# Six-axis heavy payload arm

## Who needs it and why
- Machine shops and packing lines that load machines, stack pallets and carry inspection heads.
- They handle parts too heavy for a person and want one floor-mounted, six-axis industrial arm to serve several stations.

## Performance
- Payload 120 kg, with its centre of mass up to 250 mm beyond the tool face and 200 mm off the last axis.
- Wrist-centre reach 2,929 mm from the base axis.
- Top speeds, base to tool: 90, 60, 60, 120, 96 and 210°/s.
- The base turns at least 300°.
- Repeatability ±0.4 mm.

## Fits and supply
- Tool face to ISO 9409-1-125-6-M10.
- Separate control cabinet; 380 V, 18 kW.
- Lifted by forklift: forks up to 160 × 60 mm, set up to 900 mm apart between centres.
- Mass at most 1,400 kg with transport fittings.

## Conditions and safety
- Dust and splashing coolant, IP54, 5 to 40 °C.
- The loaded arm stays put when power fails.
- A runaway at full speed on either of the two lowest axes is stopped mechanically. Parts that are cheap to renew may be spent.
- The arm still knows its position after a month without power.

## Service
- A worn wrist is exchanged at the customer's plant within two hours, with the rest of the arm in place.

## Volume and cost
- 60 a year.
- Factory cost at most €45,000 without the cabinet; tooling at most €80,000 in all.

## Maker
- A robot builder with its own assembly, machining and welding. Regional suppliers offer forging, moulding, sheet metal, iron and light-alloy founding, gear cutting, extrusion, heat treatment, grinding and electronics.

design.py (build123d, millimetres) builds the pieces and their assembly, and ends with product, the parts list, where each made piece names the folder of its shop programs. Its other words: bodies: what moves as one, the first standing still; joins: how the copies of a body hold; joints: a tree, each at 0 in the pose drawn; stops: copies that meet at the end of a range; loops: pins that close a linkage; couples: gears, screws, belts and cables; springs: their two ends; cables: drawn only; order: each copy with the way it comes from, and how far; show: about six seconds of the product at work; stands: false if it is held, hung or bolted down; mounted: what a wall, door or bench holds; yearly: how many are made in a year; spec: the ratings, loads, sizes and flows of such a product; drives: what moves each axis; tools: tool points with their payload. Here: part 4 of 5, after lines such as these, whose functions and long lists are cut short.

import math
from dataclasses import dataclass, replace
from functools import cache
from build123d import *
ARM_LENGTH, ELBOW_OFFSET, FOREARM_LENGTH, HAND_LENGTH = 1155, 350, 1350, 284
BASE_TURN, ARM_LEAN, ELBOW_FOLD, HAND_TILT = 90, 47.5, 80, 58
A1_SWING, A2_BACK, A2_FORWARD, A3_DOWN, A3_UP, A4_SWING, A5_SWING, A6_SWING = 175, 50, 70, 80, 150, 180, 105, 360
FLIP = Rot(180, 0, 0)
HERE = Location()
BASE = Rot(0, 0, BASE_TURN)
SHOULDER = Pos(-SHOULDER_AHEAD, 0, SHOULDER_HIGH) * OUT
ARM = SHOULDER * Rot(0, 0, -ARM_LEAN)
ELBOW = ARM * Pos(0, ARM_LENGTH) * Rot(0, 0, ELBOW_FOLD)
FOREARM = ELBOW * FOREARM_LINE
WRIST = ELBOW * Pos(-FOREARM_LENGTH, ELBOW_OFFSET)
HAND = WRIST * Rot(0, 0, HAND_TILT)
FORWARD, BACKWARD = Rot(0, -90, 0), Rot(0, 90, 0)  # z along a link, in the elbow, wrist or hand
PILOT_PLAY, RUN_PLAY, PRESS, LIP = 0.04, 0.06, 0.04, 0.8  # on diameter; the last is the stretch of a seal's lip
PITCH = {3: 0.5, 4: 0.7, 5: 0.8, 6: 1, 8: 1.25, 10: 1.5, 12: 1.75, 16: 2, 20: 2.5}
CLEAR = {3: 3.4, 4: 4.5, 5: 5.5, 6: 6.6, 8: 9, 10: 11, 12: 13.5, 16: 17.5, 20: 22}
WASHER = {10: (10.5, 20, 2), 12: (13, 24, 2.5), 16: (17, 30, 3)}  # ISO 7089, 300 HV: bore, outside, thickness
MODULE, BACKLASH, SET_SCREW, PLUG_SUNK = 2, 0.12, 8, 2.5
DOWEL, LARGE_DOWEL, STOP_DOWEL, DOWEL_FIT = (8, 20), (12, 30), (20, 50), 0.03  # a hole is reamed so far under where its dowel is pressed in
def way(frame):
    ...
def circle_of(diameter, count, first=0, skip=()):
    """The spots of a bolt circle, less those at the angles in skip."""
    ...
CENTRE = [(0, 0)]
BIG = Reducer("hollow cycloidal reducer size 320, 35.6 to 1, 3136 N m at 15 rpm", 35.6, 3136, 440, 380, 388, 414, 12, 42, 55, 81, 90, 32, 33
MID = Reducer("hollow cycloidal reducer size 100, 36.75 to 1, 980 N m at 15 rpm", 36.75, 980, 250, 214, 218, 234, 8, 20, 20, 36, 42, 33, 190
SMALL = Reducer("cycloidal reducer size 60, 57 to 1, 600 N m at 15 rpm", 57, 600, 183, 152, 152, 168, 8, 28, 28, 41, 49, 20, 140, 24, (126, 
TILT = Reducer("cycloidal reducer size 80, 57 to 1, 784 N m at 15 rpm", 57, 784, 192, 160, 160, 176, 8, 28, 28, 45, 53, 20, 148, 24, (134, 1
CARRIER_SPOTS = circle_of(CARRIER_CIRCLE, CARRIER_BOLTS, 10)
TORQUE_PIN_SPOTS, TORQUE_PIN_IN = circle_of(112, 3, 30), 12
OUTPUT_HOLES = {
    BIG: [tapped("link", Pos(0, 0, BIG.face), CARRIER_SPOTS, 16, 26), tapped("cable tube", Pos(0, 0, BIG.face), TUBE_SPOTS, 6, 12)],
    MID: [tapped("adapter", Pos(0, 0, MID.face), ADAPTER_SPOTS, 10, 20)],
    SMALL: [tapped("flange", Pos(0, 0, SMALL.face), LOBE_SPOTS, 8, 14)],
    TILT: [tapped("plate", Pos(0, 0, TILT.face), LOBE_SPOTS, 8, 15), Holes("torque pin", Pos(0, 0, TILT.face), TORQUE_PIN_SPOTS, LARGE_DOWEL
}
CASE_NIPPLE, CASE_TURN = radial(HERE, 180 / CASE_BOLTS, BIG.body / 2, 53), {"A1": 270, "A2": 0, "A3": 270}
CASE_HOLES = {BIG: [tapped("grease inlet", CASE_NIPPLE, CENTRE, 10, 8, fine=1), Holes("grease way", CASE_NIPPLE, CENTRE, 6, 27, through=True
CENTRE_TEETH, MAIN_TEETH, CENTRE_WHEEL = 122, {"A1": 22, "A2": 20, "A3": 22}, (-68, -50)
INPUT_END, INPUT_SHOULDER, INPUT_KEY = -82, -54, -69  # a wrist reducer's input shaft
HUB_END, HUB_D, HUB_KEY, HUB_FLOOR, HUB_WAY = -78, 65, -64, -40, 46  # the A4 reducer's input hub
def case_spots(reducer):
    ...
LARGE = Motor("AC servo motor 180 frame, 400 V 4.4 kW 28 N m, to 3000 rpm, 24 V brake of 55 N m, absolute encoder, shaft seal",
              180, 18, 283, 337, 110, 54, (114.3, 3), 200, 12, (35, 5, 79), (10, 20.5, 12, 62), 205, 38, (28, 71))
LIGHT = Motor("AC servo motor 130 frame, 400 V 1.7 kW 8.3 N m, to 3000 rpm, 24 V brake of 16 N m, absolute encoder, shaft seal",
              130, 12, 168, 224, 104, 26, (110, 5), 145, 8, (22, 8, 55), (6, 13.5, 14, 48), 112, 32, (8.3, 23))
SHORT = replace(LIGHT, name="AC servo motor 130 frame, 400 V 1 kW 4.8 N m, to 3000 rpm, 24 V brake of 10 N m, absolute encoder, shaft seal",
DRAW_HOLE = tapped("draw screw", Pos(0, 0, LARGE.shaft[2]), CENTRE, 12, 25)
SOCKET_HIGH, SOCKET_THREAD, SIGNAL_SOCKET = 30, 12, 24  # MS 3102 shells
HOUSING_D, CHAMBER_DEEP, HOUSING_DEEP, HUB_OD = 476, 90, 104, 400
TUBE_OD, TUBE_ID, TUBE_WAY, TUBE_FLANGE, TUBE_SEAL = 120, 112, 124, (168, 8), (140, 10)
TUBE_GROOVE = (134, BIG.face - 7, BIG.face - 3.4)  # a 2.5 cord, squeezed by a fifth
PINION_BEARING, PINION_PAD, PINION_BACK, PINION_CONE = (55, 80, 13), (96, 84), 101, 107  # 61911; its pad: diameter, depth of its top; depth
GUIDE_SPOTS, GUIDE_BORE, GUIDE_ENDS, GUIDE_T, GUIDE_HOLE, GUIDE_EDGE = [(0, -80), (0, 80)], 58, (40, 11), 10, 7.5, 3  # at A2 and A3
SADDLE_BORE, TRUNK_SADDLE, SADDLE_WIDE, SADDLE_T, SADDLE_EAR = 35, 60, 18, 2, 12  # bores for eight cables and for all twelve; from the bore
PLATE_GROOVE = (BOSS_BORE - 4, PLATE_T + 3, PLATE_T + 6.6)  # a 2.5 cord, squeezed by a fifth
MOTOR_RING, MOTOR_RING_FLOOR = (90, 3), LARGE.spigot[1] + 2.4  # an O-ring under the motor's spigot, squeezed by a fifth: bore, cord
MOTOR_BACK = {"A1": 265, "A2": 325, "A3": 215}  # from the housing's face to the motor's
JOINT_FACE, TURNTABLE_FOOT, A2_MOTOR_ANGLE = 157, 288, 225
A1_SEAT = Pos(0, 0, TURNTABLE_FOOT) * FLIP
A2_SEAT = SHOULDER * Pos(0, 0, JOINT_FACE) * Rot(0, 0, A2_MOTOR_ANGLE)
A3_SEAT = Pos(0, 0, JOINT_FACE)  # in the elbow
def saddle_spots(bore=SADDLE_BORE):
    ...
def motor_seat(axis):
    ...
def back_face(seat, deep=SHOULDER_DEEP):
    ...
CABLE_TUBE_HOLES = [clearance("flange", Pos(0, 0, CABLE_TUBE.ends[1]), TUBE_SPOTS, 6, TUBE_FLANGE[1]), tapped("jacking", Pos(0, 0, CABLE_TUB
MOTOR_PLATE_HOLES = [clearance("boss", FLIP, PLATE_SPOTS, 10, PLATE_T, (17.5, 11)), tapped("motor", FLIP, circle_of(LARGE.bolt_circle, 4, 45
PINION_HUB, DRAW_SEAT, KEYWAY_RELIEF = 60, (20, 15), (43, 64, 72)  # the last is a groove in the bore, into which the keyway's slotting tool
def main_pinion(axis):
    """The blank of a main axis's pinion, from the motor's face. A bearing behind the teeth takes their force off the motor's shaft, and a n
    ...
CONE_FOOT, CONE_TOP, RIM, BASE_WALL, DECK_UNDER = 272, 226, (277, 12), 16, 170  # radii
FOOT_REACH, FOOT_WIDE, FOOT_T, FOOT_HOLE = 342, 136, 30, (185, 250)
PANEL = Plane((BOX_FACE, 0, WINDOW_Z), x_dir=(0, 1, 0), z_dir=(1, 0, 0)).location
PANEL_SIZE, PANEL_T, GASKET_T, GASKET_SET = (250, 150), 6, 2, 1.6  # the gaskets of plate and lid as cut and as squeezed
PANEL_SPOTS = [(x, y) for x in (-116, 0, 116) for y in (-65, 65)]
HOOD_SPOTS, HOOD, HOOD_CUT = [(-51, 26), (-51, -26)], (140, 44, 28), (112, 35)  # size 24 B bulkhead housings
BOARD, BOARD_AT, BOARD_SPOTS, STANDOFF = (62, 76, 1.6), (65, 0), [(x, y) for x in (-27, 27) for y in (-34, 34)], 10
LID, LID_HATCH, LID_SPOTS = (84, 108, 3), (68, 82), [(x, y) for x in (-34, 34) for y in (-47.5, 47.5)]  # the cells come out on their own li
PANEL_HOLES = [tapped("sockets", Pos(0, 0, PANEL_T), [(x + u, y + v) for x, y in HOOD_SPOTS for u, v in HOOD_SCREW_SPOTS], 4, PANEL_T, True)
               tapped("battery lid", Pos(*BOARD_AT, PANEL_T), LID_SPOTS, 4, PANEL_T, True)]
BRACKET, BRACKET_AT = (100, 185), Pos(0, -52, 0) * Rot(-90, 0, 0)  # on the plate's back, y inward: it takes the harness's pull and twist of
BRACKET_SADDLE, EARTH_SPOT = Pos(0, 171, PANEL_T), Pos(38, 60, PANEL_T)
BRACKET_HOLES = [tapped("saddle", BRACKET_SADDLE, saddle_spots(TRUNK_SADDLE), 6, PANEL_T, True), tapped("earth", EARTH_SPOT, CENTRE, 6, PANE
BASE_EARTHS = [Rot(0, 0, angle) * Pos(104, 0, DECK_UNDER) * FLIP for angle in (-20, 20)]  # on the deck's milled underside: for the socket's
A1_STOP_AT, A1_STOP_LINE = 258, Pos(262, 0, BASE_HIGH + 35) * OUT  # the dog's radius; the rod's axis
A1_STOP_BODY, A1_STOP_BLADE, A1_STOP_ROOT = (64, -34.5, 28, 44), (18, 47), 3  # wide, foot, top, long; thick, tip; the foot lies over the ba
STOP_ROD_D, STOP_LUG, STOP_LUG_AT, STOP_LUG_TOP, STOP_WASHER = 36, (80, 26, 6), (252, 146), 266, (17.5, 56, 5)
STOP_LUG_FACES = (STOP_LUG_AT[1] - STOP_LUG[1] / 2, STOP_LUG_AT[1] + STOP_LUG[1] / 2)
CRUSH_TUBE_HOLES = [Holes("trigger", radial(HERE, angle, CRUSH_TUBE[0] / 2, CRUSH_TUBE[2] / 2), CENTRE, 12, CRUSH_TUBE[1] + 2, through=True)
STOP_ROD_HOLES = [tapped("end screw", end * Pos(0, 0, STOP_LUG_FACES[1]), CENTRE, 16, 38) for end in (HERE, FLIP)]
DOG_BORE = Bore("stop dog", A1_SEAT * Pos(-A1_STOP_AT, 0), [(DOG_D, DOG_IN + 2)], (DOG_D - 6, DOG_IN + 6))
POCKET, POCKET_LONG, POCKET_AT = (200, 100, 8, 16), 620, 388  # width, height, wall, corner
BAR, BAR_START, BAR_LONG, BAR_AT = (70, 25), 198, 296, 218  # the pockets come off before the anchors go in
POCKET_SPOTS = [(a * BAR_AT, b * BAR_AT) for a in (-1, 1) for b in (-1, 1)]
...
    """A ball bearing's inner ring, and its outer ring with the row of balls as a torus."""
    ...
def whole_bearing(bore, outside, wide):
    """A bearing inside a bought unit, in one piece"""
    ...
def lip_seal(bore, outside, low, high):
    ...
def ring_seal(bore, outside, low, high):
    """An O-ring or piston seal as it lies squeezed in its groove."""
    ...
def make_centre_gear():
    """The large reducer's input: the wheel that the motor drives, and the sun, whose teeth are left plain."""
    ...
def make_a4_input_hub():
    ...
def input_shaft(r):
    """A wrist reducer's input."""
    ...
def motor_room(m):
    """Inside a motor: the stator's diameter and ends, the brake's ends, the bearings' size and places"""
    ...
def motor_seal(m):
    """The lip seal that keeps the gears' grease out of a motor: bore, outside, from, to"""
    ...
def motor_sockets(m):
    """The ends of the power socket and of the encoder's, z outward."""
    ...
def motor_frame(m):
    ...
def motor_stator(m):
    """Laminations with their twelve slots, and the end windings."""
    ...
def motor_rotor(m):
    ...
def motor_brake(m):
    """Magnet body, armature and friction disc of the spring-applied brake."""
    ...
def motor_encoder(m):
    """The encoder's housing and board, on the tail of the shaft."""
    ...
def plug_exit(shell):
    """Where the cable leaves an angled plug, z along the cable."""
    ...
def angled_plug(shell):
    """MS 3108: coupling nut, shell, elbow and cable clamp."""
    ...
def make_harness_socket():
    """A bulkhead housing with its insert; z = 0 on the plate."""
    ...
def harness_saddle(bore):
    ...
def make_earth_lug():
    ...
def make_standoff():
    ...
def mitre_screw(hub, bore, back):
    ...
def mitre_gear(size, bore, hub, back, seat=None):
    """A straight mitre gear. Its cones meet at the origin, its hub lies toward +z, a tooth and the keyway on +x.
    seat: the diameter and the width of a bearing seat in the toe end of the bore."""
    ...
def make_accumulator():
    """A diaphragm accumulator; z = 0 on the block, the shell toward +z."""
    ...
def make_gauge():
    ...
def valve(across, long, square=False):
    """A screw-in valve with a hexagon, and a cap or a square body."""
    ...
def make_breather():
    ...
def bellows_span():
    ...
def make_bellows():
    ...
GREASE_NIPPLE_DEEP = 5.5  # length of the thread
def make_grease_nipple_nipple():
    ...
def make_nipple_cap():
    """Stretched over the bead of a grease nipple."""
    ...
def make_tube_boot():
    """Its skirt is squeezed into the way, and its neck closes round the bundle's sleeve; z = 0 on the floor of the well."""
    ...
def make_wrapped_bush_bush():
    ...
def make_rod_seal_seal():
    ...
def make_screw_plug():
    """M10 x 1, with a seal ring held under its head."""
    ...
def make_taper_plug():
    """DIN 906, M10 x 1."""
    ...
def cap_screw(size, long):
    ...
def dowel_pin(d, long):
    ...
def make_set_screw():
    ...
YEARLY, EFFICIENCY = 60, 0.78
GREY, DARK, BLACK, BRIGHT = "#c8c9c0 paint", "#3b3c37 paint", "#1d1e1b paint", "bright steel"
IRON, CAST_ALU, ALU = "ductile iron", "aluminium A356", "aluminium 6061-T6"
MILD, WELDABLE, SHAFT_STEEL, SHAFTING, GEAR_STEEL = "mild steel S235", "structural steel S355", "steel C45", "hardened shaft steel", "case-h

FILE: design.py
MADE = {  # name: material, finish, the holes that are drilled in it
    "Base": (IRON, DARK, BASE_HOLES), "Turntable": (IRON, GREY, TURNTABLE_HOLES), "Lower arm": (CAST_ALU, GREY, ARM_HOLES),
    "Elbow housing": (CAST_ALU, GREY, ELBOW_HOLES), "Forearm": (CAST_ALU, GREY, FOREARM_HOLES), "Wrist body": (CAST_ALU, GREY, WRIST_HOLES), "Hand": (CAST_ALU, GREY, HAND_HOLES),
    "Fork pocket": (MILD, "#55564f paint", []), "Pocket bar": (WELDABLE, "#55564f paint", BAR_HOLES),
    "Connector plate": (MILD, DARK, PANEL_HOLES), "Harness bracket": (MILD, DARK, BRACKET_HOLES), "Battery lid": (MILD, DARK, []), "Battery board": ("FR4", "green plastic", []),
    "Plate gasket": ("rubber NBR", "black rubber", []), "Lid gasket": ("rubber NBR", "black rubber", []),
    "A1 stop": ("alloy steel 42CrMo4", "blackened steel", []), "Stop dog": ("alloy steel 42CrMo4", "blackened steel", []),
    "Stop rod": (SHAFTING, "blackened steel", STOP_ROD_HOLES), "Crush tube": (MILD, "blackened steel", CRUSH_TUBE_HOLES),
    **{name: ("alloy steel 42CrMo4", GREY, stop.holes) for name, stop in STOPS.items()}, "Buffer pad": ("TPU", "black rubber", BUFFER_HOLES),
    "Harness guide": ("acetal (POM)", "black plastic", []), "Cable tube": (SHAFT_STEEL, "blackened steel", CABLE_TUBE_HOLES), "Motor plate": (WELDABLE, GREY, MOTOR_PLATE_HOLES),
    **{f"{a} pinion": (GEAR_STEEL, BRIGHT, []) for a in MOTOR_BACK}, **{f"{a} pinion": (GEAR_STEEL, BRIGHT, [PINION_SCREW]) for a in WRIST_TEETH},
    **{f"{a} wheel": (GEAR_STEEL, BRIGHT, [WHEEL_SCREWS[a]]) for a in WRIST_TEETH}, "Transfer gear": (GEAR_STEEL, BRIGHT, []), "Steady pin": ("alloy steel 42CrMo4", BRIGHT, []),
    "Outer shaft": (SHAFTING, BRIGHT, []), "Middle shaft": (SHAFTING, BRIGHT, SHAFT_HOLES["A5"]), "Inner shaft": (SHAFTING, BRIGHT, []),
    "Middle coupling": ("alloy steel 42CrMo4", BRIGHT, []), "Inner coupling": ("alloy steel 42CrMo4", BRIGHT, []), "Middle stub": ("alloy steel 42CrMo4", BRIGHT, []), "Inner stub": ("alloy steel 42CrMo4", BRIGHT, []),
    "Cross shaft": ("alloy steel 42CrMo4", BRIGHT, CROSS_SHAFT_HOLES), "Cross sleeve": (SHAFT_STEEL, BRIGHT, CROSS_SLEEVE_HOLES), "Bearing sleeve": (SHAFT_STEEL, BRIGHT, BEARING_SLEEVE_HOLES),
    "Wrist adapter": (ALU, GREY, ADAPTER_HOLES), "Output plate": (ALU, GREY, OUTPUT_PLATE_HOLES), "Oval cover": (ALU, GREY, COVER_HOLES), "Tool flange": ("alloy steel 42CrMo4", "#8d8d7c steel", FLANGE_HOLES),
    "Rear eye": (WELDABLE, BLACK, REAR_EYE_PORT), "Barrel cap": (WELDABLE, BLACK, CAP_HOLES), "Barrel": (WELDABLE, BLACK, []), "Head block": (WELDABLE, BLACK, BLOCK_HOLES),
    "Gland": ("cast iron", "blackened steel", GLAND_HOLES), "Piston": ("cast iron", BRIGHT, []), "Piston rod": (SHAFTING, "chrome", ROD_HOLES), "Rod eye": (WELDABLE, BLACK, ROD_EYE_HOLES),
    "Rod pin": ("alloy steel 42CrMo4", BRIGHT, ROD_PIN_HOLES), "Pin cover": (WELDABLE, "#dcdccb paint", PIN_COVER_HOLES), "Pivot pin": ("alloy steel 42CrMo4", BRIGHT, PIVOT_PIN_HOLES), "Pivot cap": (WELDABLE, DARK, PIVOT_CAP_HOLES),
}
pieces, builders = {}, {}


def thread(at, d, pitch, low, high, male):
    return {"male": male, "d": d, "pitch": pitch, "from": list((at * Pos(0, 0, high)).position), "to": list((at * Pos(0, 0, low)).position)}


def threads_of(groups):
    return [thread(h.face * Pos(*at), h.d, h.pitch, -h.depth, -h.sunk, False) for h in groups if h.kind == "tap" for at in h.spots]


def folder_of(name):
    return name.lower().replace(" ", "_")


def buy(name, sold_as, build, material, finish, grams=None, threads=()):
    builders[name] = cache(build)
    pieces[name] = {"bought": sold_as, "material": material, "finish": finish, **({"grams": grams} if grams else {}), **({"threads": list(threads)} if threads else {})}


for name, (material, finish, holes) in MADE.items():
    builders[name] = cache(globals()["make_" + folder_of(name)])
    pieces[name] = {"folder": folder_of(name), "material": material, "finish": finish, **({"threads": threads_of(holes)} if threads_of(holes) else {})}

REDUCERS = {BIG: ("Main", (27000, 27500, 7500, 1750, 1900, 90)), MID: ("A4", (5900, 6000, 2000, 370, 340, 25)),  # grams of the parts
            TILT: ("A5", (3300, 4000, 1350, 230, 160, 9)), SMALL: ("Wrist", (2900, 3500, 1050, 190, 150, 8))}
for r, (size, grams) in REDUCERS.items():
    buy(f"{size} reducer case", r.name, lambda r=r: reducer_case(r), "steel", "#a3a193 steel", grams[0], threads_of(CASE_HOLES[r]))
    buy(f"{size} reducer carrier", r.name, lambda r=r: reducer_carrier(r), "steel", "ground steel", grams[1], threads_of(OUTPUT_HOLES[r]))
    buy(f"{size} cycloid disc", r.name, lambda r=r: reducer_disc(r), "bearing steel", "ground steel", grams[2])
    buy(f"{size} crankshaft", r.name, lambda r=r: reducer_crank(r), "steel", "ground steel", grams[3])
    buy(f"{size} output bearing", r.name, lambda r=r: whole_bearing(*r.race), "bearing steel", "ground steel", grams[4])
    buy(f"{size} output seal", r.name, lambda r=r: lip_seal(*seal_seat(r)), "rubber NBR", "black rubber", grams[5])
    buy(f"{size} case O-ring", r.name, lambda r=r: ring_seal(case_ring_groove(r)[0], r.spigot + 0.6, *case_ring_groove(r)[1:]), "rubber NBR", "black rubber")
buy("Centre gear", BIG.name, make_centre_gear, "steel", "ground steel", 6200)
buy("A4 input hub", MID.name, make_a4_input_hub, "steel", "ground steel", 690)
buy("A5 input shaft", TILT.name, lambda: input_shaft(TILT), "steel", "ground steel", 435)
buy("Wrist input shaft", SMALL.name, lambda: input_shaft(SMALL), "steel", "ground steel", 420)
INPUTS = {BIG: "Centre gear", MID: "A4 input hub", TILT: "A5 input shaft", SMALL: "Wrist input shaft"}

MOTORS = {LARGE: ("Large", (7500, 11500, 7500, 3400, 350, 380)), LIGHT: ("Small", (2600, 3500, 2000, 1100, 250, 130)), SHORT: ("Short", (2200, 2400, 1500, 900, 250, 130))}  # grams of the parts
for m, (size, grams) in MOTORS.items():
    sockets = [thread(at, shell, 1.5, -SOCKET_THREAD, 0, True) for at, shell in zip(motor_sockets(m), (m.shell, SIGNAL_SOCKET))]
    buy(f"{size} motor frame", m.name, lambda m=m: motor_frame(m), "aluminium", BLACK, grams[0], sockets)
    buy(f"{size} motor stator", m.name, lambda m=m: motor_stator(m), "electrical steel and copper", "copper", grams[1])
    buy(f"{size} motor rotor", m.name, lambda m=m: motor_rotor(m), "steel", BRIGHT, grams[2], threads_of([DRAW_HOLE] * (m is LARGE)))
    buy(f"{size} motor brake", m.name, lambda m=m: motor_brake(m), "steel", "zinc steel", grams[3])
    buy(f"{size} motor encoder", m.name, lambda m=m: motor_encoder(m), "aluminium and FR4", "green plastic", grams[4])
    buy(f"{size} motor bearing", m.name, lambda m=m: whole_bearing(*motor_room(m)[3]), "bearing steel", "ground steel", grams[5])
    buy(f"{size} motor seal", m.name, lambda m=m: lip_seal(*motor_seal(m)), "rubber NBR", "black rubber")
PLUGS = {LARGE.shell: ("Main power plug", "angled plug MS3108 24-10, 7 contacts for 3 phases, earth and brake, 500 V 46 A"),
         LIGHT.shell: ("Wrist power plug", "angled plug MS3108 20-15, 7 contacts for 3 phases, earth and brake, 500 V 23 A"), SIGNAL_SOCKET: ("Encoder plug", "angled plug MS3108 16S-1, 7 contacts")}
for shell, (name, sold_as) in PLUGS.items():
    buy(name, sold_as, lambda shell=shell: angled_plug(shell), "aluminium", "#4d5236 paint", 4 * shell, [thread(HERE, shell, 1.5, -SOCKET_THREAD, 0, False)])
for number, size in BEARINGS.items():
    for k, ring in enumerate(("inner", "outer")):
        buy(f"Bearing {number} {ring} ring", f"ball bearing {number}-2RS, {size[0]} x {size[1]} x {size[2]}", lambda size=size, k=k: race_rings(*size)[k], "bearing steel", "ground steel")
MITRES = {"Small mitre gear": (SMALL_MITRE, SHAFTS["A6"][0], 33, MITRE_BACK - SHIM_T), "A5 mitre pinion": (LARGE_MITRE, SHAFTS["A5"][0], 51, A5_PINION_BACK - SHIM_T),
          "A5 mitre wheel": (LARGE_MITRE, SHAFTS["A6"][0], 33, A5_WHEEL_BACK - SHIM_T)}
for bore, outside in SHIMS.items():
    buy(f"Shim {bore}", f"shim ring {bore} x {outside} x {SHIM_T}, steel, DIN 988", lambda bore=bore: drum(SHIMS[bore], 0, SHIM_T, bore=bore + 0.1), "steel", BRIGHT)
for name, (size, bore, hub, back) in MITRES.items():
    seat = SEATS["6003"] if name == "A5 mitre pinion" else None  # it carries the inner shaft's front bearing
    buy(name, f"hardened mitre bevel gear, module {size[0]}, {size[1]} teeth, bore {bore} with keyway" + (", N7 at the toe" if seat else ""),
        lambda n=name, seat=seat: mitre_gear(*MITRES[n], seat), "steel", "blackened steel", threads=threads_of([mitre_screw(hub, bore, back)]))
PORT_THREAD = [thread(HERE, 14, PORT_PITCH, -14, 0, True)]  # every fitting's stud has its seal ring let into the shoulder (ISO 9974-2), not drawn
buy("Accumulator", "diaphragm accumulator 1.4 l, 330 bar, nitrogen, M18 x 1.5", make_accumulator, "steel", BLACK, 6200, [thread(HERE, 18, PORT_PITCH, -18, 0, True)])
buy("Pressure gauge", "back-entry pressure gauge 63, 0 to 400 bar, M14 x 1.5", make_gauge, "stainless steel", "#d8d8cc steel", 210, PORT_THREAD)
buy("Filling valve", "filling check valve with cap, 315 bar, M14 x 1.5", lambda: valve(19, 36), "steel", "zinc steel", 70, PORT_THREAD)
buy("Bleed valve", "bleed valve with cap, 315 bar, M14 x 1.5", lambda: valve(28, 44, True), "steel", "zinc steel", 160, PORT_THREAD)
buy("Drain cock", "drain cock, 315 bar, M14 x 1.5", lambda: valve(20, 42), "steel", "zinc steel", 90, PORT_THREAD)
buy("Burst plug", "bursting-disc plug M10x1 with seal ring, opens at 300 bar", make_screw_plug, "steel", "zinc steel", threads=[thread(HERE, 10, 1, -8, 0, True)])
buy("Breather", "sintered bronze breather M10x1", make_breather, "brass", "brass", threads=[thread(HERE, 10, 1, -8, 0, True)])
buy("Rod bellows", "vented rod bellows 36 / 54 x 96, 80 to 320 long, with two band clamps", make_bellows, "rubber CR", "#8c8d80 rubber", 160)
buy("Rod seal", "hydraulic rod seal 36 x 46 x 7, polyurethane u-cup, 400 bar", make_rod_seal_seal, "polyurethane rubber, 93 Shore A", "blue rubber", 4.33)
buy("Rod O-ring", "O-ring 36 x 2.5, NBR 90", lambda: ring_seal(ROD_RING[0] - 5, ROD_RING[0], ROD_RING[1] + 0.5, ROD_RING[2] - 0.5), "rubber NBR", "black rubber")
buy("Piston seal", "hydraulic piston seal 63 x 55 x 6, 400 bar", lambda: ring_seal(PISTON_GROOVE[0], BARREL_ID + 1.4, PISTON_GROOVE[1] + 0.3, PISTON_GROOVE[2] - 0.3), "rubber NBR", "black rubber")
buy("Gland O-ring", "O-ring 58 x 3, NBR 90", lambda: ring_seal(GLAND_GROOVE[0], GLAND_GROOVE[0] + 6, GLAND_GROOVE[1] + 0.5, GLAND_GROOVE[2] - 0.5), "rubber NBR", "black rubber")
buy("Eye bush", "wrapped composite bush 50 x 55 x 40 with grease hole", make_wrapped_bush_bush, "mild steel strip with sintered bronze and acetal lining", "tin-plated steel", 124)
buy("Tube seal", "rotary shaft seal 120 x 140 x 10, type A, nbr", lambda: lip_seal(TUBE_OD - LIP, TUBE_SEAL[0] + 0.3, -TUBE_SEAL[1], 0), "rubber NBR", "black rubber", 60)
buy("Tube O-ring", "O-ring 132 x 2.5, NBR 70", lambda: ring_seal(TUBE_GROOVE[0], TUBE_GROOVE[0] + 5, TUBE_GROOVE[1] + 0.5, TUBE_GROOVE[2] - 0.5), "rubber NBR", "black rubber")
buy("Input seal", "rotary shaft seal 65 x 85 x 10, type A, nbr", lambda: lip_seal(HUB_D - LIP, INPUT_SEAL[0] + 0.3, -INPUT_SEAL[1], 0), "rubber NBR", "black rubber", 35)
buy("Hand seal", "rotary shaft seal 60 x 72 x 7, type A, nbr", lambda: lip_seal(SLEEVE_D - LIP, HAND_SEAL[0] + 0.3, -HAND_SEAL[1], 0), "rubber NBR", "black rubber", 14)
buy("Plate O-ring", "O-ring 104 x 2.5, NBR 70", lambda: ring_seal(PLATE_GROOVE[0], PLATE_GROOVE[0] + 5, PLATE_GROOVE[1] + 0.5, PLATE_GROOVE[2] - 0.5), "rubber NBR", "black rubber")
buy("Motor O-ring", "O-ring 90 x 3, NBR 70", lambda: ring_seal(MOTOR_RING[0], MOTOR_RING[0] + 2 * MOTOR_RING[1], MOTOR_RING_FLOOR - MOTOR_RING[1], MOTOR_RING_FLOOR), "rubber NBR", "black rubber")
buy("Centre O-ring", "O-ring 40 x 3, NBR 70", lambda: ring_seal(CENTRE_RING[0], CENTRE_RING[0] + 2 * CENTRE_RING[1], CENTRE_RING_FLOOR - CENTRE_RING[1], CENTRE_RING_FLOOR), "rubber NBR", "black rubber")
buy("Tube boot", "conical cable boot for a 124 bore and a 60 sleeve", make_tube_boot, "rubber EPDM", "black rubber")
buy("Nipple cap", "dust cap for a grease nipple DIN 71412", make_nipple_cap, "rubber PVC", "red rubber")
for size in WASHER:
    buy(f"Washer M{size}", f"ISO7089 M{size}", lambda size=size: drum(WASHER[size][1], 0, WASHER[size][2], bore=WASHER[size][0]), "steel", "zinc steel")
buy("Needle bearing", "machined needle bearing NK 17/16, 17 x 25 x 16", lambda: drum(NEEDLE[1], 0, NEEDLE[2], bore=NEEDLE[0] + 0.04), "bearing steel", "ground steel", 24)
buy("Parallel key", "parallel key DIN6885 A 5 x 5 x 20, steel C45", key_shape, "steel C45", BRIGHT)
buy("Large washer", "extra large washer ISO 7094 M6, 6.6 x 22 x 2", lambda: drum(22, 0, 2, bore=6.6), "steel", "zinc steel")
buy("Stop washer", "extra large washer ISO 7094 M16, 17.5 x 56 x 5", lambda: drum(STOP_WASHER[1], 0, STOP_WASHER[2], bore=STOP_WASHER[0]), "steel", "blackened steel")
buy("Motor socket", "heavy-duty bulkhead connector size 24 B with gasket, six modules of 4 crimp contacts, 830 V 40 A, and two earth terminals", make_harness_socket, "aluminium", "#9a9c98 paint", 330)
buy("Encoder socket", "heavy-duty bulkhead connector size 24 B with gasket, 108 crimp contacts, 250 V 10 A", make_harness_socket, "aluminium", "#9a9c98 paint", 300)
for bore in (SADDLE_BORE, TRUNK_SADDLE):
    buy(f"Harness saddle {bore}", f"pipe saddle {bore}, two holes, plastic-coated steel", lambda bore=bore: harness_saddle(bore), "steel", "zinc steel")
buy("Earth lug", "ring terminal M6, 6 mm2", make_earth_lug, "copper", "tin")
buy("Contact washer", "toothed contact washer M6, 6.4 x 12 x 1", lambda: drum(12, 0, 1, bore=6.4), "steel", "zinc steel")
buy("Standoff", "hexagon standoff M3 x 10, tapped through", make_standoff, "brass", "brass", threads=[thread(HERE, 3, 0.5, 0, STANDOFF, False)])
buy("Grease nipple", "grease nipple M10x1, DIN 71412 A, straight", make_grease_nipple_nipple, "zinc steel", "zinc steel", 6.1, [thread(HERE, 10, 1, -GREASE_NIPPLE_DEEP, 0, True)])
buy("Screw plug", "screw plug M10x1 with NBR seal ring, steel, hexagon socket 5", make_screw_plug, "steel", "zinc steel", threads=[thread(HERE, 10, 1, -8, 0, True)])
buy("Taper plug", "taper plug DIN906 M10x1, steel, hexagon socket 5", make_taper_plug, "steel", "zinc steel", threads=[thread(HERE, 10, 1, -8, 0, True)])
buy("Set screw", f"ISO4026 M6x{SET_SCREW}", make_set_screw, "steel", "blackened steel")
buy("Dowel pin", "ISO2338 8x20", lambda: dowel_pin(*DOWEL), "steel", "ground steel")
buy("Large dowel", "ISO2338 12x30", lambda: dowel_pin(*LARGE_DOWEL), "steel", "ground steel")
buy("Stop dowel", "hardened dowel pin ISO 8734 20 x 50", lambda: dowel_pin(*STOP_DOWEL), "steel", "ground steel")
buy("Rod stud", "stud DIN 976-1 M20 x 70, class 10.9", lambda: drum(STUD[0], -STUD[1], 0), "steel", "blackened steel", threads=[thread(HERE, STUD[0], PITCH[STUD[0]], -STUD[1], 0, True)])

# ================================================================ where each copy goes, and in what order
# Cap screws are class 12.9; they, the set screws and the rod's stud go in with threadlocker.
# The heads that hold the arm, the forearm and the wrist stand on hardened washers, and no screw presses aluminium with more than 220 MPa: M16 is drawn to 100 kN (270 N m),
# M12 in aluminium to 40 kN (80 N m), M10 to 22 kN (37 N m), M8 to 14 kN (19 N m). By friction alone the arm's 13 screws at A2 pass 28 kN m, 3.6 times the drive's peak.
# Flanges that close a grease room and have no O-ring (wrist motors, forearm, adapter, wrist, oval cover, tool flange) get anaerobic sealant, not drawn
places, bodies, joins, joints, couples, drives = {}, {"base": []}, [], [], [], []


def put(name, body, *spots):
    """Places copies of a piece on a body, and gives their names."""
    done = places.setdefault(name, [])
    names = [f"{name}-{len(done) + k + 1}" for k in range(len(spots))]
    done += spots
    bodies.setdefault(body, []).extend(names)
    return names


def step(names, frame=None, travel=0):
    """A step of the assembly: the copies come from the +z side of frame."""
    return {"put": names, **({"from": way(frame), "travel": travel} if frame is not None else {})}


def group(name, steps, frame, travel):
    return [{"group": name, "steps": steps}, step(["@" + name], frame, travel)]


def screws(size, long, body, frame, spots):
    """Cap screws whose heads bear on z = 0 of frame."""
    name = f"Cap screw M{size}x{long}"
    if name not in pieces:
        buy(name, f"ISO4762 M{size}x{long}", lambda: cap_screw(size, long), "steel", "zinc steel")
    return step(put(name, body, *[frame * Pos(*at) for at in spots]), frame, long + 2)


def washed_screws(size, long, body, frame, spots):
    """Cap screws on washers that lie on z = 0 of frame."""
    return [step(put(f"Washer M{size}", body, *[frame * Pos(*at) for at in spots]), frame, long + 2), screws(size, long, body, frame * Pos(0, 0, WASHER[size][2]), spots)]


def flange_screws(size, long, body, frame, spots):
    """Cap screws and their washers round a flange, each brought in from the side."""
    return [{"put": [name], "path": [list(Vector(way(frame)) * (long + 2)), list((frame * Pos(*at)).position - frame.position)]}
            for names in washed_screws(size, long, body, frame, spots) for name, at in zip(names["put"], spots)]


def screws_in(holes, long, body, frame):
    """Cap screws in a group of clearance holes."""
    size = next(size for size, d in CLEAR.items() if d == holes.d)
    return screws(size, long, body, frame * holes.face * Pos(0, 0, -holes.sunk), holes.spots)


def fitting(name, body, frame, holes, proud=0, travel=20):
    at = frame * holes.face * Pos(*holes.spots[0], proud - holes.sunk)
    return step(put(name, body, at), at, travel)


def set_screw(body, frame, holes):
    return fitting("Set screw", body, frame, holes, SET_SCREW - holes.depth + 1)


def dowel(body, frame, holes):
    return fitting("Dowel pin", body, frame, holes, -DOWEL[1] / 2)


def key(body, frame, d, z):
    return step(put("Parallel key", body, frame * key_seat(d, z)), frame * BACKWARD, 6)


def grease_fittings(body, frame, ports):
    """A nipple in each inlet; in each other port a taper plug, sunk to where the wall is whole round it."""
    return [fitting("Grease nipple", body, frame, port) if "inlet" in port.what else fitting("Taper plug", body, frame, port, -PLUG_SUNK, 450 if port.through and "grease" in port.what else 20) for port, *_ in ports]


def bearing(number, at, inner, outer, travel, flip=False):
    """A ball bearing on z = 0 of at; inner and outer: the body and the copy that each ring is pressed to, or None where it slides in its seat.
    On the long shafts and their stubs the inner ring is bonded with a retaining compound that lets go when it is warmed."""
    names = []
    for ring, (body, seat) in (("inner", inner), ("outer", outer)):
        names += put(f"Bearing {number} {ring} ring", body, at)
        joins.extend([[names[-1], seat, "glue" if seat in ("Outer shaft-1", "Middle shaft-1", "Inner shaft-1", "Middle stub-1", "Inner stub-1") else "press"]] * bool(seat))
    return step(names, at * FLIP if flip else at, travel)


def saddle(body, at, bore=SADDLE_BORE, long=12, travel=200):
    return [step(put(f"Harness saddle {bore}", body, at), at, travel), {**screws(6, long, body, at * Pos(0, 0, SADDLE_T), saddle_spots(bore)), "travel": travel}]


def earth_point(body, at, long, travel):
    """A ring terminal on bare metal, with a screw of its own."""
    return [step(put("Earth lug", body, at), at, travel), step(put("Contact washer", body, at * Pos(0, 0, 1)), at, travel), {**screws(6, long, body, at * Pos(0, 0, 2), CENTRE), "travel": travel}]


def hinge(name, on, moves, frame, **more):
    joints.append({"name": name, "type": "hinge", "on": on, "moves": moves, "at": list(frame.position), "axis": way(frame), **more})


def meshed(driver, teeth, follower, its_teeth, contact):
    """The follower's frame, turned so that its teeth lie in the driver's gaps at the point of contact, and the ratio."""
    def angle(frame):
        p = (frame.inverse() * Pos(contact)).position
        return math.degrees(math.atan2(p.Y, p.X))
    speeds = [Vector(way(f)).cross(contact - f.position) for f in (driver, follower)]
    sense = math.copysign(1, speeds[0].dot(speeds[1]))
    spin = angle(follower) - (0.5 + sense * angle(driver) * teeth / 360) * 360 / its_teeth
    return follower * Rot(0, 0, spin % (360 / its_teeth)), sense * teeth / its_teeth


def spur_mesh(driver, teeth, follower, its_teeth):
    offset = (driver.inverse() * follower).position
    return meshed(driver, teeth, follower, its_teeth, (driver * Pos(Vector(offset.X, offset.Y) * teeth / (teeth + its_teeth))).position)


def mitre_mesh(driver, follower, size):
    return meshed(driver, size[1], follower, size[1], driver.position + (Vector(way(driver)) + Vector(way(follower))) * size[0] * size[1] / 2)


def couple(follows, drive, ratio, between, **more):
    couples.append({"follows": follows, "drive": drive, "ratio": ratio, "between": between, **more})


def reducer(r, axis, seat, output, housing, link, input_at, input_body):
    """A reducer's parts: the case at seat on the housing, the carrier at output on the link. Gives their names, the input's first."""
    size, (low, high), (_, thick, _, throw, _) = REDUCERS[r][0], disc_span(r), r.discs
    lag = math.degrees(math.atan2(*reversed(list((seat.inverse() * output * Pos(1, 0)).position)[:2])))
    crank = Rot(0, 0, -lag * (r.discs[2] + 1))
    swing = (crank * Pos(throw, 0)).position
    names = put(INPUTS[r], input_body, input_at) + put(f"{size} reducer carrier", link, output) + put(f"{size} reducer case", housing, seat)
    names += put(f"{size} cycloid disc", link, output * Pos(swing.X, swing.Y, low), output * Pos(-swing.X, -swing.Y, high - thick) * Rot(0, 0, 180))
    names += put(f"{size} crankshaft", link, *[output * Pos(*at) * crank for at in crank_spots(r)])
    names += put(f"{size} output bearing", housing, seat * Pos(0, 0, low - 2 - r.race[2]), seat * Pos(0, 0, high + 2))
    return names + put(f"{size} output seal", housing, seat) + put(f"{size} case O-ring", housing, seat)


plug_ends = {}


def motor(m, axis, seat, body, wheel, wheel_teeth, wheel_name, wheel_joint, teeth, plug_turn):
    """A motor with its pinion and plugs. Gives the steps that fit it, the plugs' among them, and its frame's and rotor's names."""
    size, rotor_body = MOTORS[m][0], f"{axis} rotor"
    rotor, ratio = spur_mesh(wheel, wheel_teeth, seat, teeth)
    names = put(f"{size} motor frame", body, seat) + put(f"{size} motor rotor", rotor_body, rotor)
    for part in ("stator", "brake", "encoder", "seal"):
        names += put(f"{size} motor {part}", body, seat)
    names += put(f"{size} motor bearing", body, *[seat * Pos(0, 0, z) for z in motor_room(m)[4]])
    gears = put(f"{axis} pinion", rotor_body, rotor)
    hinge(rotor_body, body, rotor_body, seat)
    couple(rotor_body, wheel_joint, ratio, [gears[0], wheel_name])
    if m is LARGE:
        screw_seat = main_pinion(axis).ends[1] - DRAW_SEAT[1]
        fitted = [screws(12, round(screw_seat - m.shaft[2] + 18), rotor_body, rotor * Pos(0, 0, screw_seat), CENTRE),
                  bearing("61911", seat * Pos(0, 0, MOTOR_BACK[axis] - PINION_BACK), (rotor_body, gears[0]), (body, None), 60)]
    else:
        fitted = [set_screw(rotor_body, rotor, PINION_SCREW)]
    if axis in STEADY_HOLES:
        fitted.append(bearing("6001", seat * Pos(0, 0, wrist_pinion(axis).inside[-1][1]), (body, None), (rotor_body, gears[0]), 20))
    steps = group(f"{axis} motor", [step(names), step(gears, seat, 80), *fitted], seat * FLIP, 300)
    steps.append(screws(m.bolt, m.flange + (17 if m is LARGE else 13), body, seat * Pos(0, 0, -m.flange) * FLIP, circle_of(m.bolt_circle, 4, 45)))
    plug_ends[axis] = []
    for at, shell, turn in zip(motor_sockets(m), (m.shell, SIGNAL_SOCKET), plug_turn):
        plug = seat * at * Rot(0, 0, turn)
        steps.append(step(put(PLUGS[shell][0], body, plug), plug, 14))
        plug_ends[axis].append(plug * plug_exit(shell))
    return steps, names[:2]


# The load diagram: 120 kg with its centre up to 250 beyond the flange and 200 off its axis. At rest that asks at most 235 N m of A6's 310, and 720 of A5's 760 and of A4's 753.
# It asks 3,740 N m of A3, whose motor gives 4,310 without a pause, and, reached over backward, 4,500 of A2, whose motor gives 4,740.
# Their listed 3,542 N m is the reducer's mean load for its rated life at full speed; it bears these two for that life at 50 and 27 degrees a second.
def drive(axis, by, m, r, ratio, speed, **more):
    """Torques at the joint: the motor's through the gearing, within what the reducer bears for its rated life at the axis's top speed."""
    limits = r.rated * (15 / (speed / 6)) ** 0.3, 2.5 * r.rated  # the life law of its roller bearings
    rated, peak = (round(min(t * ratio * EFFICIENCY, limit)) for t, limit in zip(m.torque, limits))
    drives.append({"joint": axis, "by": by, "rated": rated, "peak": peak, "speed": speed, "brake": True, **more})


def main_joint(axis, seat, output, housing, casting, link, speed, socket_turn, plug_turn):
    """Reducer, cable tube, motor plate and motor of A1, A2 or A3. Gives the reducer's steps and the motor's."""
    gear_body = f"{axis} centre gear"
    seal = put("Tube seal", housing, seat * Pos(0, 0, -CHAMBER_DEEP - 1 - TUBE_SEAL[1]) * FLIP)  # its lip faces the grease
    joins.append([seal[0], casting, "press"])
    case = seat * Rot(0, 0, CASE_TURN[axis])
    parts = reducer(BIG, axis, case, output, housing, link, seat, gear_body)
    # The bearing is pressed on the centre gear on the bench, with the gear backed through the reducer's hollow centre
    unit = [step(parts), bearing("61828", seat * Pos(0, 0, -CHAMBER_DEEP), (gear_body, parts[0]), (housing, None), 30, True)]
    inside = [step(seal, seat, 120), *group(f"{axis} reducer", unit, seat, 100), screws(BIG.bolt, 80, housing, seat * Pos(0, 0, BIG.boss), case_spots(BIG)),
              *group(f"{axis} cable tube", [step(put("Cable tube", link, output)), {**step(put("Tube O-ring", link, output)), "in_place": "opened"}], seat, 220),
              screws_in(CABLE_TUBE_HOLES[0], 16, link, output), *grease_fittings(housing, case, [CASE_HOLES[BIG]])]
    hinge(gear_body, housing, gear_body, seat)
    couple(gear_body, axis, -BIG.ratio, parts[:2], unit=True)
    plate = seat * motor_seat(axis)
    guide = back_face(seat)
    if axis == "A1":
        boot = put("Tube boot", housing, guide)
        joins.append([boot[0], casting, "press"])
        outside = [step(boot, guide, 400), *saddle(housing, WELL_SADDLE, TRUNK_SADDLE, travel=300)]
    else:
        outside = [step(put("Harness guide", housing, guide), guide, 400), step(put("Large washer", housing, *[guide * Pos(*at, GUIDE_T) for at in GUIDE_SPOTS]), guide, 400),
                   {**screws(6, 20, housing, guide * Pos(0, 0, GUIDE_T + 2), GUIDE_SPOTS), "travel": 400}]
    outside += [*group(f"{axis} motor plate", [step(put("Motor plate", housing, plate)), {**step(put("Plate O-ring", housing, plate)), "in_place": "opened"}], plate * FLIP, 30),
                screws_in(MOTOR_PLATE_HOLES[0], 25, housing, plate), step(put("Motor O-ring", housing, plate), plate * FLIP, 20)]
    steps, by = motor(LARGE, axis, plate * Rot(0, 0, socket_turn), housing, seat, CENTRE_TEETH, parts[0], gear_body, MAIN_TEETH[axis], plug_turn)
    drive(axis, by, LARGE, BIG, BIG.ratio * CENTRE_TEETH / MAIN_TEETH[axis], speed)
    return inside, outside + steps


hinge("A1", "base", "turntable", HERE, range=[BASE_TURN - A1_SWING, BASE_TURN + A1_SWING])
hinge("A2", "turntable", "lower arm", SHOULDER, range=[ARM_LEAN - A2_BACK, ARM_LEAN + A2_FORWARD])
hinge("A3", "lower arm", "elbow", ELBOW, range=[-ELBOW_FOLD - A3_UP, A3_DOWN - ELBOW_FOLD])
hinge("A4", "elbow", "wrist", FOREARM, range=[-A4_SWING, A4_SWING])
hinge("A5", "wrist", "hand", WRIST, range=[-A5_SWING - HAND_TILT, A5_SWING - HAND_TILT])
hinge("A6", "hand", "flange", HAND * A6_SEAT, range=[-A6_SWING, A6_SWING])

# Base, turntable and A1
base, turntable = put("Base", "base", BASE), put("Turntable", "turntable", HERE)
a1_reducer, a1_motor = main_joint("A1", A1_SEAT, BASE * A1_SEAT, "turntable", turntable[0], "base", 90, 180, (270, 0))
dog, pivot_pin = put("Stop dog", "turntable", DOG_BORE.face), put("Pivot pin", "turntable", PIVOT_AT)
joins += [[pin[0], turntable[0], "press"] for pin in (dog, pivot_pin)]
carousel = [step(turntable), step(dog, A1_SEAT, 60), step(pivot_pin, PIVOT_AT, 70), *a1_reducer]
a1_stop = BASE * A1_STOP_LINE
stop_ends = (a1_stop, a1_stop * FLIP)
slide = [step(put("A1 stop", "base", a1_stop)), *[step(put("Crush tube", "base", end * Pos(0, 0, A1_STOP_BODY[3] / 2)), end, 10) for end in stop_ends]]
pedestal = [step(base), *group("A1 stop", slide, HERE, 70), step(put("Stop rod", "base", a1_stop), a1_stop, 330)]
for end in stop_ends:
    washer = end * Pos(0, 0, STOP_LUG_FACES[1])
    pedestal += [step(put("Stop washer", "base", washer), end, 10), screws(16, 40, "base", washer * Pos(0, 0, STOP_WASHER[2]), CENTRE)]
for side in (-1, 1):
    pocket = put("Fork pocket", "base", BASE * Pos(0, side * POCKET_AT, FOOT_T + BAR[1] + POCKET[1] / 2))
    bars = put("Pocket bar", "base", *[BASE * Pos(end * BAR_AT, side * BAR_START, FOOT_T) * Rot(0, 0, side * 90) for end in (-1, 1)])
    joins += [[bar, pocket[0], "weld"] for bar in bars]  # MAG fillets
    pedestal += group(f"pocket {side}", [step(pocket), step(bars, FLIP, 20)], BASE * Rot(-side * 90, 0, 0), 150)
pedestal += [screws(16, 50, "base", BASE * Pos(0, 0, FOOT_T + BAR[1]), POCKET_SPOTS), *group("carousel", carousel, HERE, 100),
             screws(16, 50, "base", BASE * Pos(0, 0, DECK_UNDER) * FLIP, CARRIER_SPOTS), *[s for at in BASE_EARTHS for s in earth_point("base", BASE * at, 12, 20)]]
order = group("pedestal", pedestal, None, 0)
panel = BASE * PANEL * Pos(0, 0, GASKET_SET)
bracket_at, lid, sockets = panel * BRACKET_AT, panel * Pos(*BOARD_AT, PANEL_T + GASKET_SET), [panel * Pos(*at, PANEL_T) for at in HOOD_SPOTS]
board, earth = lid * FLIP, bracket_at * EARTH_SPOT * Rot(0, 0, 90)
plate, bracket = put("Connector plate", "base", panel), put("Harness bracket", "base", bracket_at)
joins.append([bracket[0], plate[0], "weld"])  # MAG fillet
order.append(step(put("Plate gasket", "base", BASE * PANEL), panel, 20))
order += group("connector panel", [step(plate), step(bracket, panel * FLIP, 20), step(put("Motor socket", "base", sockets[0]) + put("Encoder socket", "base", sockets[1]), panel, 30),
                                   screws(4, 10, "base", panel * Pos(0, 0, PANEL_T + 4), PANEL_HOLES[0].spots), *earth_point("base", earth, 8, 10),
                                   *saddle("base", bracket_at * BRACKET_SADDLE, TRUNK_SADDLE, 8, 10)], panel, 220)
order += [screws(6, 20, "base", panel * Pos(0, 0, PANEL_T), PANEL_SPOTS), step(put("Lid gasket", "base", lid * Pos(0, 0, -GASKET_SET)), panel, 20),
          *group("battery", [step(put("Battery lid", "base", lid)), step(put("Standoff", "base", *[board * Pos(*at) for at in BOARD_SPOTS]), board, 10),
                             screws(3, 8, "base", lid * Pos(0, 0, LID[2]), BOARD_SPOTS), step(put("Battery board", "base", board * Pos(0, 0, STANDOFF)), board, 10),
                             screws(3, 6, "base", board * Pos(0, 0, STANDOFF + BOARD[2]), BOARD_SPOTS)], panel, 50),
          screws(4, 10, "base", lid * Pos(0, 0, LID[2]), LID_SPOTS), *a1_motor]

# A2 and its stops: the arm's flank meets the forward pad at 71 degrees, the rod's eye the rear pad at 52 degrees back
a2_reducer, a2_motor = main_joint("A2", A2_SEAT, ARM * Pos(0, 0, JOINT_FACE), "turntable", turntable[0], "lower arm", 60, 90, (270, 0))
order += a2_reducer + a2_motor

for name, stop in STOPS.items():
    pad = stop.seat * stop.buffer
    dowels = [put(pin, "turntable", stop.seat * Pos(*hole.spots[0], 1 - hole.depth))[0] for pin, hole in zip(("Stop dowel", "Dowel pin"), stop.dowel_holes(stop.seat, 0))]
    joins += [[pin, turntable[0], "press"] for pin in dowels]
    block = [step(put(name, "turntable", stop.seat)), step(put("Buffer pad", "turntable", pad), pad, 30), {**screws_in(BUFFER_HOLES[0], 14, "turntable", pad), "travel": 45}]
    order += [step(dowels, stop.seat, 30), *group(name.lower(), block, stop.seat, 120), *[{**screws_in(holes, 80, "turntable", stop.seat), "travel": 160} for holes in stop.screw_holes(Pos(0, 0, STOP_SEAT))]]

# The balancer. Oil on the rod's side (2,100 mm2) pulls against nitrogen, precharged to 90 bar and filled to 100 with the rod in: 21 kN.
# The rod draws out 199 mm to 70 degrees forward: 150 bar and 6,900 N m, or 177 bar after a fast move and 197 when warm, two thirds of what opens the bursting disc.
# There weight and payload ask 8,600 N m, which A2's brake holds alone with 40 of its 55 N m. The eye is drawn up on its stud, and the piston on its screw, to 100 kN, against a pull of 41 at most.
EYE_LINE = Plane((0, 0, 0), x_dir=(0, 0, 1), z_dir=(1, 0, 0)).location  # an eye's neck along the cylinder
rear_eye_at, rod_eye_at, rod_at = BALANCER * EYE_LINE, BALANCER * Pos(0, 0, BALANCER_LONG) * EYE_LINE * Rot(0, 0, 180), BALANCER * Pos(0, 0, ROD_START)
rear_eye, cap, barrel, block, gland = (put(n, "barrel", at) for n, at in (("Rear eye", rear_eye_at), ("Barrel cap", BALANCER), ("Barrel", BALANCER), ("Head block", BALANCER), ("Gland", BALANCER)))
rod, piston, rod_eye = put("Piston rod", "rod", rod_at), put("Piston", "rod", rod_at), put("Rod eye", "rod", rod_eye_at)
bushes = put("Eye bush", "barrel", rear_eye_at * Pos(0, 0, -BUSH[1] / 2)) + put("Eye bush", "rod", rod_eye_at * Rot(0, 0, ROD_EYE_GREASE - 90) * FLIP * Pos(0, 0, -BUSH[1] / 2))
bellows = put("Rod bellows", "barrel", BALANCER * Pos(0, 0, bellows_span()[0]))
joins += [[rear_eye[0], cap[0], "weld"], [cap[0], barrel[0], "weld"], [barrel[0], block[0], "weld"],  # MAG fillets; the last is oil-tight
          [bushes[0], rear_eye[0], "press"], [bushes[1], rod_eye[0], "press"]]
back, piston_seat = BALANCER * FLIP, rod_at * Pos(0, 0, PISTON_SEAT) * FLIP
cylinder = [step(barrel), step(block, BALANCER, 30), step(cap, back, 20), step(rear_eye, back, 20), step(bushes[:1], rear_eye_at, 50),
            *group("piston", [step(piston), {**step(put("Rod O-ring", "rod", rod_at)), "in_place": "opened"}, step(rod, BALANCER, 20),
                              *washed_screws(16, 50, "rod", piston_seat, CENTRE), {**step(put("Piston seal", "rod", rod_at)), "in_place": "opened"}], BALANCER, 260),
            *group("gland", [step(gland), {**step(put("Rod seal", "barrel", BALANCER * Pos(0, 0, ROD_SEAL[2]) * FLIP)), "in_place": "opened"}, {**step(put("Gland O-ring", "barrel", BALANCER)), "in_place": "opened"}], BALANCER, 230),
            screws_in(GLAND_HOLES[0], 25, "barrel", BALANCER), step(bellows, BALANCER, 200), step(put("Rod stud", "rod", rod_at * Pos(0, 0, ROD_LONG + STUD[1] / 2)), BALANCER, 40),
            step(rod_eye, BALANCER, 40), step(bushes[1:], rod_eye_at, 50), *grease_fittings("rod", rod_eye_at, [ROD_EYE_PORT]),
            *[step(put(name, "barrel", BALANCER * face), BALANCER * face, 20) for name, (face, _, _) in BLOCK_PORTS.items()], fitting("Burst plug", "barrel", BALANCER, BLOCK_DRAIN[0]),
            fitting("Breather", "barrel", BALANCER, CAP_HOLES[1]), *grease_fittings("barrel", rear_eye_at, [REAR_EYE_PORT]), fitting("Nipple cap", "barrel", rear_eye_at, REAR_EYE_PORT[0])]
joins.append([*cylinder[-1]["put"], *cylinder[-2]["put"], "press"])
cap_at = PIVOT_AT * Pos(0, 0, EYE_SIDES[1])
order += [*group("balancer", cylinder, SHOULDER, 100), step(put("Pivot cap", "turntable", cap_at), cap_at, 20), screws_in(PIVOT_CAP_HOLES[0], 25, "turntable", cap_at)]
PISTON_TRAVEL = [end - piston_end - ROD_START for end, piston_end in zip((BARREL_CAP.ends[1], GLAND_START), PISTON_ENDS)]
hinge("balancer swing", "turntable", "barrel", PIVOT_AT * Pos(0, 0, BALANCER_OUT), range=[-30, 2])
joints.append({"name": "balancer stroke", "type": "slide", "on": "barrel", "moves": "rod", "at": list(rod_at.position), "axis": way(BALANCER), "range": PISTON_TRAVEL})

# The lower arm, and the balancer's pin in its lug
pin_at = ARM * Pos(*PIN_AT)
order += [step(put("Lower arm", "lower arm", ARM), ARM, 120), *washed_screws(16, 60, "lower arm", ARM * Pos(0, 0, SEAT_Z), ARM_BOLTS[0]), *[s for at in ARM_SADDLES for s in saddle("lower arm", ARM * at)],
          *earth_point("lower arm", ARM * ARM_EARTH, 12, 200),
          step(put("Rod pin", "lower arm", pin_at), ARM, 200), step(put("Pin cover", "lower arm", pin_at * Pos(0, 0, ARM_OUTER)), ARM, 20),
          screws_in(PIN_COVER_HOLES[0], 25, "lower arm", pin_at * Pos(0, 0, ARM_OUTER))]

# The elbow and A3
elbow = put("Elbow housing", "elbow", ELBOW)
a3_reducer, a3_motor = main_joint("A3", ELBOW * A3_SEAT, ARM * Pos(0, ARM_LENGTH, JOINT_FACE), "elbow", elbow[0], "lower arm", 60, 0, (180, 180))
steady_pins = put("Steady pin", "elbow", *[ELBOW * hole.face for hole in STEADY_HOLES.values()])
joins += [[pin, elbow[0], "press"] for pin in steady_pins]
order += [*group("elbow", [step(elbow), step(steady_pins, FOREARM * FLIP, 130), *a3_reducer, *saddle("elbow", ELBOW * ELBOW_SADDLE), *a3_motor], ARM * FLIP, 100), *washed_screws(16, 60, "lower arm", ARM * Pos(0, 0, SEAT_Z), ARM_BOLTS[1])]

# The wrist's gear trains, each wheel turned into mesh with the one before
NECK = WRIST * BACKWARD
a5_wheel, a5_ratio = mitre_mesh(NECK, WRIST * FLIP, LARGE_MITRE)
cross_1, ratio_1 = mitre_mesh(NECK, HAND, SMALL_MITRE)
cross_2, ratio_2 = spur_mesh(cross_1, TRANSFER_TEETH, HAND * Pos(*CROSS_AXES[1]), TRANSFER_TEETH)
a6_wheel, ratio_3 = mitre_mesh(cross_2, HAND * Pos(*CROSS_AXES[1]) * FORWARD, SMALL_MITRE)
SHAFT_LINE = NECK * Pos(0, 0, FOREARM_LENGTH) * FLIP  # the middle and inner shafts, with their keys under the mitre gears' keyways


def mitre(name, body, at, travel, keyed):
    """A mitre gear with its shim, key and set screw; keyed: the shaft's frame and the key's place along it."""
    size, bore, hub, back = MITRES[name]
    names = put(name, body, at)
    return names[0], [step(put(f"Shim {bore}", body, at * Pos(0, 0, back)), at * FLIP, travel), key(body, keyed[0], bore, keyed[1]),
                      step(names, at * FLIP, travel), set_screw(body, at, mitre_screw(hub, bore, back))]


middle_stub, inner_stub, sleeve = put("Middle stub", "middle shaft", SHAFT_LINE), put("Inner stub", "inner shaft", SHAFT_LINE), put("Bearing sleeve", "wrist", NECK)
stub_needle = put("Needle bearing", "middle shaft", SHAFT_LINE * Pos(0, 0, STUB_ENDS["A5"] - NEEDLE_DEEP + 1))
joins.append([stub_needle[0], middle_stub[0], "press"])
a5_pinion, a5_pinion_steps = mitre("A5 mitre pinion", "middle shaft", NECK, 60, (SHAFT_LINE, STUB_KEYS["A5"]))
a6_pinion, a6_pinion_steps = mitre("Small mitre gear", "inner shaft", NECK, 35, (SHAFT_LINE, STUB_KEYS["A6"]))
inner_steps = [step(inner_stub), bearing("6003", NECK * Pos(0, 0, MITRE_BACK), ("inner shaft", inner_stub[0]), ("middle shaft", a5_pinion), 45, True), *a6_pinion_steps]
shaft_steps = [step(sleeve), bearing("6007", NECK * Pos(0, 0, A5_PINION_BACK), ("middle shaft", middle_stub[0]), ("wrist", sleeve[0]), 20, True),
               bearing("6007", NECK * Pos(0, 0, COLLAR[1] - BEARINGS["6007"][2]), ("middle shaft", middle_stub[0]), ("wrist", sleeve[0]), 20),
               step(middle_stub, NECK, 180), step(stub_needle, NECK * FLIP, NEEDLE_DEEP), *a5_pinion_steps, *group("inner stub", inner_steps, NECK * FLIP, 260)]
wrist_body, hand = put("Wrist body", "wrist", WRIST), put("Hand", "hand", HAND)
hand_seal = put("Hand seal", "wrist", WRIST * Pos(0, 0, NECK_SIDES[1] - HAND_SEAL_SUNK))  # its lip faces the grease
joins.append([hand_seal[0], wrist_body[0], "press"])
wrist_steps = [step(wrist_body), *group("wrist shafts", shaft_steps, NECK, 220), screws_in(BEARING_SLEEVE_HOLES[0], 16, "wrist", NECK), step(hand_seal, WRIST, 30),
               bearing("61812", WRIST * Pos(0, 0, NECK_SIDES[1] - BEARINGS["61812"][2]), ("hand", None), ("wrist", wrist_body[0]), 20), step(hand, HAND * FORWARD, 260)]
cross_mitres, transfer_gears = [], []
for k, (shaft_at, centre) in enumerate(zip((cross_1, cross_2), CROSS_AXES)):
    body, seat = f"cross shaft {k + 1}", HAND * Pos(*centre)
    bush, shaft = put("Cross sleeve", "hand", seat), put("Cross shaft", body, shaft_at)
    name, mitre_steps = mitre("Small mitre gear", body, shaft_at, 35, (shaft_at, CROSS_KEYS[0]))
    cross_mitres.append(name)
    lower, upper = (bearing("6003", seat * Pos(0, 0, z), (body, shaft[0]), ("hand", bush[0]), 40, z == MITRE_BACK) for z in CROSS_BEARINGS)
    cartridge = [step(bush), lower, step(shaft, seat, 110), upper, *mitre_steps, key(body, shaft_at, SHAFTS["A6"][0], CROSS_KEYS[1])]
    wrist_steps += [*group(body, cartridge, seat, 120), screws_in(CROSS_SLEEVE_HOLES[0], 14, "hand", seat)]
    hinge(body, "hand", body, seat)
for k, shaft_at in enumerate((cross_1, cross_2)):
    body, end = f"cross shaft {k + 1}", shaft_at * Pos(0, 0, TRANSFER_PLANE[1])
    transfer_gears += put("Transfer gear", body, shaft_at)
    wrist_steps += [step(transfer_gears[-1:], HAND, 40), step(put("Large washer", body, end), HAND, 15), screws(6, 16, body, end * Pos(0, 0, 2), CENTRE)]
cover = HAND * Pos(0, 0, CASE_Z[1])
wrist_steps += [step(put("Oval cover", "hand", cover), HAND, 20), screws_in(COVER_HOLES[0], 16, "hand", cover), fitting("Screw plug", "hand", cover, COVER_HOLES[1])]

a5_output = HAND * A5_SEAT
a5_input = a5_wheel * Pos(0, 0, A5_FACE)
a5_parts = reducer(TILT, "A5", WRIST * A5_SEAT, a5_output, "wrist", "hand", a5_input, "A5 input")
a5_mitre, a5_mitre_steps = mitre("A5 mitre wheel", "A5 input", a5_wheel, 35, (a5_input, INPUT_KEY))
torque_pins = put("Large dowel", "hand", *[a5_output * Pos(*at, TILT.face - TORQUE_PIN_IN) for at in TORQUE_PIN_SPOTS])
output_plate = [step(put("Output plate", "hand", a5_output)), step(put("Centre O-ring", "hand", a5_output), a5_output * FLIP, 10)]
wrist_steps += [*group("A5 reducer", [step(a5_parts), *a5_mitre_steps], a5_output, 200), screws(TILT.bolt, 40, "wrist", WRIST * A5_SEAT * Pos(0, 0, TILT.boss), case_spots(TILT)),
                step(torque_pins, a5_output, 20), dowel("hand", HAND, CHEEK_DOWEL), *group("output plate", output_plate, a5_output, 60), screws_in(OUTPUT_PLATE_HOLES[1], 35, "hand", a5_output), screws_in(OUTPUT_PLATE_HOLES[0], 30, "hand", a5_output)]
a6_output = HAND * A6_SEAT * A6_TURN
flange = a6_output * Pos(0, 0, SMALL.face - FLANGE_BACK_RECESS)
a6_input = a6_wheel * Pos(0, 0, A6_FACE - TRANSFER)
a6_parts = reducer(SMALL, "A6", HAND * A6_SEAT, a6_output, "hand", "flange", a6_input, "A6 input")
a6_mitre, a6_mitre_steps = mitre("Small mitre gear", "A6 input", a6_wheel, 35, (a6_input, INPUT_KEY))
wrist_steps += [*group("A6 reducer", [step(a6_parts), *a6_mitre_steps], a6_output, 110), screws(SMALL.bolt, 40, "hand", HAND * A6_SEAT * Pos(0, 0, SMALL.boss), case_spots(SMALL)),
                step(put("Tool flange", "flange", flange), flange, 20), screws_in(FLANGE_HOLES[0], 20, "flange", flange), screws_in(FLANGE_HOLES[1], 14, "flange", flange),
                *grease_fittings("wrist", WRIST, WRIST_PORTS), *grease_fittings("hand", HAND, HAND_PORTS)]

# The forearm, A4 and the wrist's motors
forearm, outer = put("Forearm", "elbow", FOREARM), put("Outer shaft", "outer shaft", FOREARM)
a4_seat, rearward = FOREARM * A4_SEAT, FOREARM * FLIP
a4_parts = reducer(MID, "A4", a4_seat, a4_seat, "elbow", "wrist", a4_seat, "outer shaft")
input_seal = put("Input seal", "elbow", FOREARM * Pos(0, 0, WEB_ENDS[1] - INPUT_SEAL[1]) * FLIP)
joins += [[a4_parts[0], outer[0], "press"], [input_seal[0], forearm[0], "press"]]
WHEEL_BODIES = {"A4": ("outer shaft", FOREARM), "A5": ("middle shaft", SHAFT_LINE), "A6": ("inner shaft", SHAFT_LINE)}
wheels = {a: put(f"{a} wheel", *WHEEL_BODIES[a]) for a in WHEEL_BODIES}


def wheel_steps(axis):
    body, frame = WHEEL_BODIES[axis]
    return [key(body, frame, SHAFTS[axis][0], SHAFTS[axis][4][0]), step(wheels[axis], rearward, 110), set_screw(body, frame, WHEEL_SCREWS[axis])]


middle, inner, adapter = put("Middle shaft", "middle shaft", SHAFT_LINE), put("Inner shaft", "inner shaft", SHAFT_LINE), put("Wrist adapter", "wrist", FOREARM)
middle_coupling, inner_coupling = put("Middle coupling", "middle shaft", SHAFT_LINE), put("Inner coupling", "inner shaft", SHAFT_LINE)
needle = put("Needle bearing", "middle shaft", SHAFT_LINE * Pos(0, 0, SHAFTS["A5"][2] + 1))
joins += [[needle[0], middle[0], "press"], [middle_coupling[0], middle[0], "press"], [inner_coupling[0], inner[0], "press"]]
inner_unit = [step(inner), bearing("61903", FOREARM * Pos(0, 0, SHAFTS["A5"][3]), ("inner shaft", inner[0]), ("middle shaft", middle_coupling[0]), 40), step(inner_coupling, FOREARM, 25)]
middle_unit = [step(middle), step(needle, rearward, 20), *group("inner shaft", inner_unit, FOREARM, 820), step(middle_coupling, FOREARM, 80)]
adapter_unit = [step(adapter), bearing("6007", FOREARM * Pos(0, 0, ADAPTER_BEARING[0]), ("middle shaft", None), ("wrist", adapter[0]), 30, True)]
# The outer shaft is pressed into the reducer's hub on the bench, with its key in sight and the hub backed through the hollow centre. With wrist and adapter off, the reducer draws off the hub's sun gear.
a4_unit = [step(a4_parts), *group("outer shaft", [step(outer), key("outer shaft", FOREARM, SHAFTS["A4"][0], SHAFTS["A4"][4][1])], rearward, 60)]
retainer = FOREARM * RETAINER_HOLES.face
forearm_steps = [step(forearm), step(input_seal, FOREARM, 100), *group("A4 reducer", a4_unit, FOREARM, 780), screws(MID.bolt, 35, "elbow", a4_seat * Pos(0, 0, MID.boss), case_spots(MID)),
                 bearing("6010", FOREARM * Pos(0, 0, SPIGOT_END), ("outer shaft", outer[0]), ("elbow", forearm[0]), 60, True),
                 step(put("Large washer", "elbow", *[retainer * Pos(*at) for at in RETAINER_HOLES.spots]), retainer, 15), screws(6, 12, "elbow", retainer * Pos(0, 0, 2), RETAINER_HOLES.spots),
                 *wheel_steps("A4"), *group("middle shaft", middle_unit, FOREARM, 880),
                 *group("adapter", adapter_unit, FOREARM, 30), screws_in(ADAPTER_HOLES[0], 35, "wrist", FOREARM), dowel("wrist", FOREARM, ADAPTER_HOLES[2]),
                 bearing("6007", FOREARM * Pos(0, 0, WRIST_PLANES["A4"][0]), ("middle shaft", middle[0]), ("outer shaft", wheels["A4"][0]), 90, True),
                 *wheel_steps("A5"), *wheel_steps("A6"), *grease_fittings("elbow", FOREARM, FOREARM_PORTS)]
order += [dowel("elbow", ELBOW, NOSE_DOWEL), *group("forearm", forearm_steps, FOREARM, 130), *flange_screws(12, 40, "elbow", FOREARM * Pos(0, 0, FLANGE_BACK), NOSE_SPOTS)]
for name, on, frame in (("outer shaft", "elbow", FOREARM), ("middle shaft", "wrist", SHAFT_LINE), ("inner shaft", "wrist", SHAFT_LINE), ("A5 input", "wrist", a5_wheel), ("A6 input", "hand", a6_wheel)):
    hinge(name, on, name, frame)
# The wrist is a differential: the A5 motor also follows A4, and the A6 motor follows both A4 and A5.
couple("outer shaft", "A4", -MID.ratio, a4_parts[:2], unit=True)
couple("A5 input", "A5", -TILT.ratio, a5_parts[:2], unit=True)
couple("middle shaft", "A5 input", -a5_ratio, [a5_pinion, a5_mitre])
couple("A6 input", "A6", SMALL.ratio, a6_parts[:2], unit=True)
couple("cross shaft 2", "A6 input", ratio_3, [cross_mitres[1], a6_mitre])
